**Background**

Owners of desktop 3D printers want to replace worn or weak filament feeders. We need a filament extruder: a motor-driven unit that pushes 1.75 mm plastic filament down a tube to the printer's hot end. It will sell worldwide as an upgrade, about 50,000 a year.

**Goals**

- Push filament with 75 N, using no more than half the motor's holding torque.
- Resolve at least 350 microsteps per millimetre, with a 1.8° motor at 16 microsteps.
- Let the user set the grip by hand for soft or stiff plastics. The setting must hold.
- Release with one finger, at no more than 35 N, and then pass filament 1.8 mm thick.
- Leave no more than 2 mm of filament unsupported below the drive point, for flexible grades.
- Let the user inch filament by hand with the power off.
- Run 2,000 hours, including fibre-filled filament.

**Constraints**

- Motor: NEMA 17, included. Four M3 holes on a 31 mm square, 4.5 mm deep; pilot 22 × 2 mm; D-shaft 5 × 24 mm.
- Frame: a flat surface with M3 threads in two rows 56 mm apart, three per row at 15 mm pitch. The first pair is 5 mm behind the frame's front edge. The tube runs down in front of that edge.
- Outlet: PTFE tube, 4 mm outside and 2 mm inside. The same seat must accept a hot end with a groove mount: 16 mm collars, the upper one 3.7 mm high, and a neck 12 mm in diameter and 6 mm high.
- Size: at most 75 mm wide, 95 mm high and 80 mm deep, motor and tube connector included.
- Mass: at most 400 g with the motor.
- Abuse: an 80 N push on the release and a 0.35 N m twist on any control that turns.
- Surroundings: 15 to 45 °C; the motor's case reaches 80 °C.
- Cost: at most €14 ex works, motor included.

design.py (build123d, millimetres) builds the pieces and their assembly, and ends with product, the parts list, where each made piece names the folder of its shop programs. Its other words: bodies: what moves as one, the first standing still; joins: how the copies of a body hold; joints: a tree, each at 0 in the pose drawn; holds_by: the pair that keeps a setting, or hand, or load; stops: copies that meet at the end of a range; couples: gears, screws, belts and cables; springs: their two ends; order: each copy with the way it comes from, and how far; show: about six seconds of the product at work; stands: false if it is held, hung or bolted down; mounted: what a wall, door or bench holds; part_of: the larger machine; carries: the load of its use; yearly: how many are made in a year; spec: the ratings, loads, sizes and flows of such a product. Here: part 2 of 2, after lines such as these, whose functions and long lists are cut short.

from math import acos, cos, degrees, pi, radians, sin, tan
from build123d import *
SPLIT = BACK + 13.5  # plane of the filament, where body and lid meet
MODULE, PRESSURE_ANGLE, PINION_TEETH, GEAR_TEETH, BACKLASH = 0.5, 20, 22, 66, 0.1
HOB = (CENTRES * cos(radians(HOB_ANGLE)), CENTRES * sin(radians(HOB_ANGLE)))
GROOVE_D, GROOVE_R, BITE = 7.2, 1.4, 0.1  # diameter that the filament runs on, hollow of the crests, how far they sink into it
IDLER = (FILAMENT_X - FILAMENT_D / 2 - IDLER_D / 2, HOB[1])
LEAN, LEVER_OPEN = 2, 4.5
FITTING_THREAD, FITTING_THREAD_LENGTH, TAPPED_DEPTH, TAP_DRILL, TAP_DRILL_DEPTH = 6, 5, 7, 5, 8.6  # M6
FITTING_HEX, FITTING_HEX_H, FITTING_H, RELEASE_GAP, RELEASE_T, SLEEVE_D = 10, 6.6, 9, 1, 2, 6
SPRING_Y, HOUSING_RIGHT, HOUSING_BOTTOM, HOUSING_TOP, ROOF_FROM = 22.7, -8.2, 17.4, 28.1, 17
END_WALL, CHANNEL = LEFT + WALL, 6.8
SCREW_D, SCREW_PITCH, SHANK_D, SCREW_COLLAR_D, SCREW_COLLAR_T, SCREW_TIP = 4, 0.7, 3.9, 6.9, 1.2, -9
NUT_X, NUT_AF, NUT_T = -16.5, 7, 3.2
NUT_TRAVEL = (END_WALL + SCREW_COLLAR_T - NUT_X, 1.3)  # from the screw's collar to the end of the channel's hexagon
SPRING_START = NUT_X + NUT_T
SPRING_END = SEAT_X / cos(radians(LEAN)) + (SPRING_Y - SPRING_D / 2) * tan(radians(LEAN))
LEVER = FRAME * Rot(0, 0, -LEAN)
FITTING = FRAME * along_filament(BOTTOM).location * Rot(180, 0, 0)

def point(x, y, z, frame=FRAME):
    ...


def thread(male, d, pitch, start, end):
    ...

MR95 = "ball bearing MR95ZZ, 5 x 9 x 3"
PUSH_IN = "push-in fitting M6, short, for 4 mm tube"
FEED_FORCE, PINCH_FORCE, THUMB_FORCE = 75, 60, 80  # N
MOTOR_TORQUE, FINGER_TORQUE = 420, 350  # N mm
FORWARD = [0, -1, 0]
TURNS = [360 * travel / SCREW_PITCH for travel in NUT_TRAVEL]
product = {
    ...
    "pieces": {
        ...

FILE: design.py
        "Bearing inner ring": {"bought": MR95, "material": "bearing steel 100Cr6", "finish": "ground steel", "grams": 0.2},
        "Bearing outer ring": {"bought": MR95, "material": "bearing steel 100Cr6", "finish": "ground steel", "grams": 0.5},
        "Idler inner ring": {"bought": "BEARING 623"},
        "Idler outer ring": {"bought": "BEARING 623"},
        "Idler pin": {"bought": "hardened dowel pin 3 m6 x 8, steel, ISO 8734", "material": "hardened steel, 60 HRC", "finish": "ground steel", "grams": 0.44},

        "Liner": {"bought": "PTFE tube 4 x 2, cut to length", "material": "PTFE", "finish": "white plastic", "grams": 0.45},
        "Fitting body": {"bought": PUSH_IN, "material": "brass", "finish": "nickel", "grams": 5,
                         "threads": [thread(True, FITTING_THREAD, 1, [0, 0, 0], [0, 0, -FITTING_THREAD_LENGTH])]},
        "Fitting collar": {"bought": PUSH_IN, "material": "acetal (POM)", "finish": "black plastic", "grams": 0.25},
        "Insert": {"bought": "INSERT M3x5"},
        "Upper body screw": {"bought": "ISO7380 M3x8", "finish": "blackened steel"},
        "Lower body screw": {"bought": "ISO7380 M3x12", "finish": "blackened steel"},
        "Long lid screw": {"bought": "ISO7380 M3x30", "finish": "blackened steel"},
        "Short lid screw": {"bought": "ISO7380 M3x22", "finish": "blackened steel"},
    },
    "bodies": {
        "frame": ["Bracket-1"],
        "rotor": ["Motor shaft-1", "Pinion-1", "Set screw-1"],
        "hob": ["Hob shaft-1", "Large gear-1", "Bearing inner ring-1", "Bearing inner ring-2"],  # the front ring is a sliding fit on its journal
        "lever": ["Lever-1", "Idler pin-1", "Idler inner ring-1"],
        "idler": ["Idler outer ring-1"],
        "thumbscrew": ["Thumbwheel-1", "Tension screw-1"],
        "nut": ["Tension nut-1"],
        "collar": ["Fitting collar-1"],
    },
    "joins": [
        ["Large gear-1", "Hob shaft-1", "overmould"],
        ["Thumbwheel-1", "Tension screw-1", "overmould"],
        ["Bearing inner ring-1", "Hob shaft-1", "press"],  # its outer ring is a push fit in the body
        ["Bearing outer ring-2", "Lid-1", "press"],  # on crush ribs; each bearing is shut in between its seat's floor and the shaft's shoulder
        ["Insert-1", "Body-1", "press"],  # its knurl is melted in with a hot tip
        ["Idler pin-1", "Lever-1", "press"],
        ["Idler pin-1", "Idler inner ring-1", "press"],  # the ring, between the lever's cheeks, keeps the pin from walking out
    ],
    "joints": [
        {"name": "motor", "type": "hinge", "on": "frame", "moves": "rotor", "at": point(0, 0, 0), "axis": FORWARD},
        {"name": "hob", "type": "hinge", "on": "frame", "moves": "hob", "at": point(*HOB, SPLIT), "axis": FORWARD},
        {"name": "lever", "type": "hinge", "on": "frame", "moves": "lever", "at": point(0, 0, SPLIT), "axis": FORWARD, "range": [0, LEVER_OPEN]},
        {"name": "idler", "type": "hinge", "on": "lever", "moves": "idler", "at": point(*IDLER, SPLIT, LEVER), "axis": FORWARD},  # the filament turns it
        {"name": "thumbwheel", "type": "hinge", "on": "frame", "moves": "thumbscrew", "at": point(END_WALL, SPRING_Y, SPLIT), "axis": [-1, 0, 0], "range": TURNS,
         "holds_by": ["Tension screw-1", "Tension nut-1"]},
        {"name": "nut", "type": "slide", "on": "frame", "moves": "nut", "at": point(NUT_X, SPRING_Y, SPLIT), "axis": [1, 0, 0], "range": NUT_TRAVEL},
        {"name": "release", "type": "slide", "on": "frame", "moves": "collar", "at": point(0, 0, FITTING_H, FITTING), "axis": [0, 0, 1], "range": [0, RELEASE_GAP]},
    ],
    "stops": [
        {"joint": "lever", "at": 0, "between": ["Lever-1", "Body-1"]},  # when empty; filament holds the lever upright, off this stop
        {"joint": "lever", "at": LEVER_OPEN, "between": ["Lever-1", "Body-1"]},
        {"joint": "nut", "at": NUT_TRAVEL[0], "between": ["Tension nut-1", "Tension screw-1"]},
        {"joint": "nut", "at": NUT_TRAVEL[1], "between": ["Tension nut-1", "Body-1"]},
    ],
    "couples": [
        {"follows": "hob", "drive": "motor", "ratio": -PINION_TEETH / GEAR_TEETH, "between": ["Large gear-1", "Pinion-1"]},
        {"follows": "nut", "drive": "thumbwheel", "ratio": SCREW_PITCH / 360, "between": ["Tension nut-1", "Tension screw-1"]},
    ],
    "springs": [{"copy": "Spring-1", "from": ["nut", point(SPRING_START, SPRING_Y, SPLIT)], "to": ["lever", point(SPRING_END, SPRING_Y, SPLIT)]}],

    "order": [
        {"put": ["Motor caps-1", "Motor stator-1", "Motor shaft-1", "Motor board-1", "Motor socket-1", *[f"Motor pin-{k + 1}" for k in range(6)]]},
        {"put": ["Pinion-1"], "from": FORWARD, "travel": 30},
        {"put": ["Set screw-1"], "from": [1, 0, 0], "travel": 10},
        {"put": ["Bracket-1"], "from": FORWARD, "travel": 70},
        {"group": "body", "steps": [{"put": ["Body-1"]}, {"put": ["Insert-1"], "from": [0, 1, 0], "travel": 10}]},
        {"put": ["@body"], "from": FORWARD, "travel": 30},
        {"put": ["Upper body screw-1", "Lower body screw-1"], "from": FORWARD, "travel": 35},
        {"group": "hob", "steps": [
            {"put": ["Hob shaft-1"]},
            {"put": ["Large gear-1"], "from": [0, 1, 0], "travel": 10},  # it is moulded on
            {"put": ["Bearing inner ring-1", "Bearing outer ring-1"], "from": [0, 1, 0], "travel": 10}]},
        {"put": ["@hob"], "from": FORWARD, "travel": 25},
        {"group": "outlet", "steps": [
            {"put": ["Bowden adaptor-1"]},
            {"put": ["Fitting body-1", "Fitting collar-1"], "from": [0, 0, -1], "travel": 10},
            {"put": ["Liner-1"], "from": [0, 0, 1], "travel": 15},
            {"put": ["Filament guide-1"], "from": [0, 0, 1], "travel": 20}]},
        {"put": ["@outlet"], "from": FORWARD, "travel": 25},
        {"group": "lever", "steps": [
            {"put": ["Lever-1"]},
            {"put": ["Idler inner ring-1", "Idler outer ring-1"], "from": [cos(radians(LEAN)), 0, -sin(radians(LEAN))], "travel": 20},
            {"put": ["Idler pin-1"], "from": FORWARD, "travel": 15}]},
        {"put": ["@lever"], "from": FORWARD, "travel": 20},
        {"group": "tensioner", "steps": [
            {"put": ["Tension screw-1"]},
            {"put": ["Thumbwheel-1"], "from": [-1, 0, 0], "travel": 10},  # it is moulded on
            {"put": ["Tension nut-1"], "from": [1, 0, 0], "travel": 12},
            {"put": ["Spring-1"], "from": [1, 0, 0], "travel": 10}]},
        {"put": ["@tensioner"], "from": FORWARD, "travel": 25},  # with the nut run back and the spring squeezed over the lever's pip
        {"group": "lid", "steps": [{"put": ["Lid-1"]}, {"put": ["Bearing inner ring-2", "Bearing outer ring-2"], "from": [0, 1, 0], "travel": 15}]},
        {"put": ["@lid"], "from": FORWARD, "travel": 20},
        {"put": ["Long lid screw-1", "Long lid screw-2", "Short lid screw-1"], "from": FORWARD, "travel": 35},
    ],
    "show": [
        {"move": {"lever": LEVER_OPEN}, "seconds": 0.8},
        {"move": {"lever": 0}, "seconds": 0.6},
        {"move": {"thumbwheel": 540}, "seconds": 1.4},
        {"move": {"motor": -1080}, "seconds": 3, "steady": True},
        {"move": {"motor": -900}, "seconds": 0.4},
    ],
    "carries": [{"on": ["Fitting body-1"], "newtons": FEED_FORCE}],
    "spec": {
        "grams": 365,
        "mates": [["Bracket-1", "NEMA 17"], ["Bowden adaptor-1", "M6"]],
        "work": [{"drive": "motor", "by": "motor", "out": "hob", "travel": 120, "newtons": FEED_FORCE * GROOVE_D / 2, "rated": MOTOR_TORQUE / 2}],
        "loads": [{"joint": "lever", "newtons": THUMB_FORCE}, {"joint": "thumbwheel", "newton_metres": FINGER_TORQUE / 1000},
                  {"joint": "hob", "newton_metres": FEED_FORCE * GROOVE_D / 2000},  # the filament slips there, and so limits the load on the gear teeth
                  {"on": "Hob shaft-1", "newtons": PINCH_FORCE, "way": [1, 0, 0], "at": point(HOB[0] - GROOVE_D / 2, HOB[1], SPLIT)}],
    },
    "stands": False,
    "mounted": ["Bracket-1"],
    "part_of": "3D printer",
}
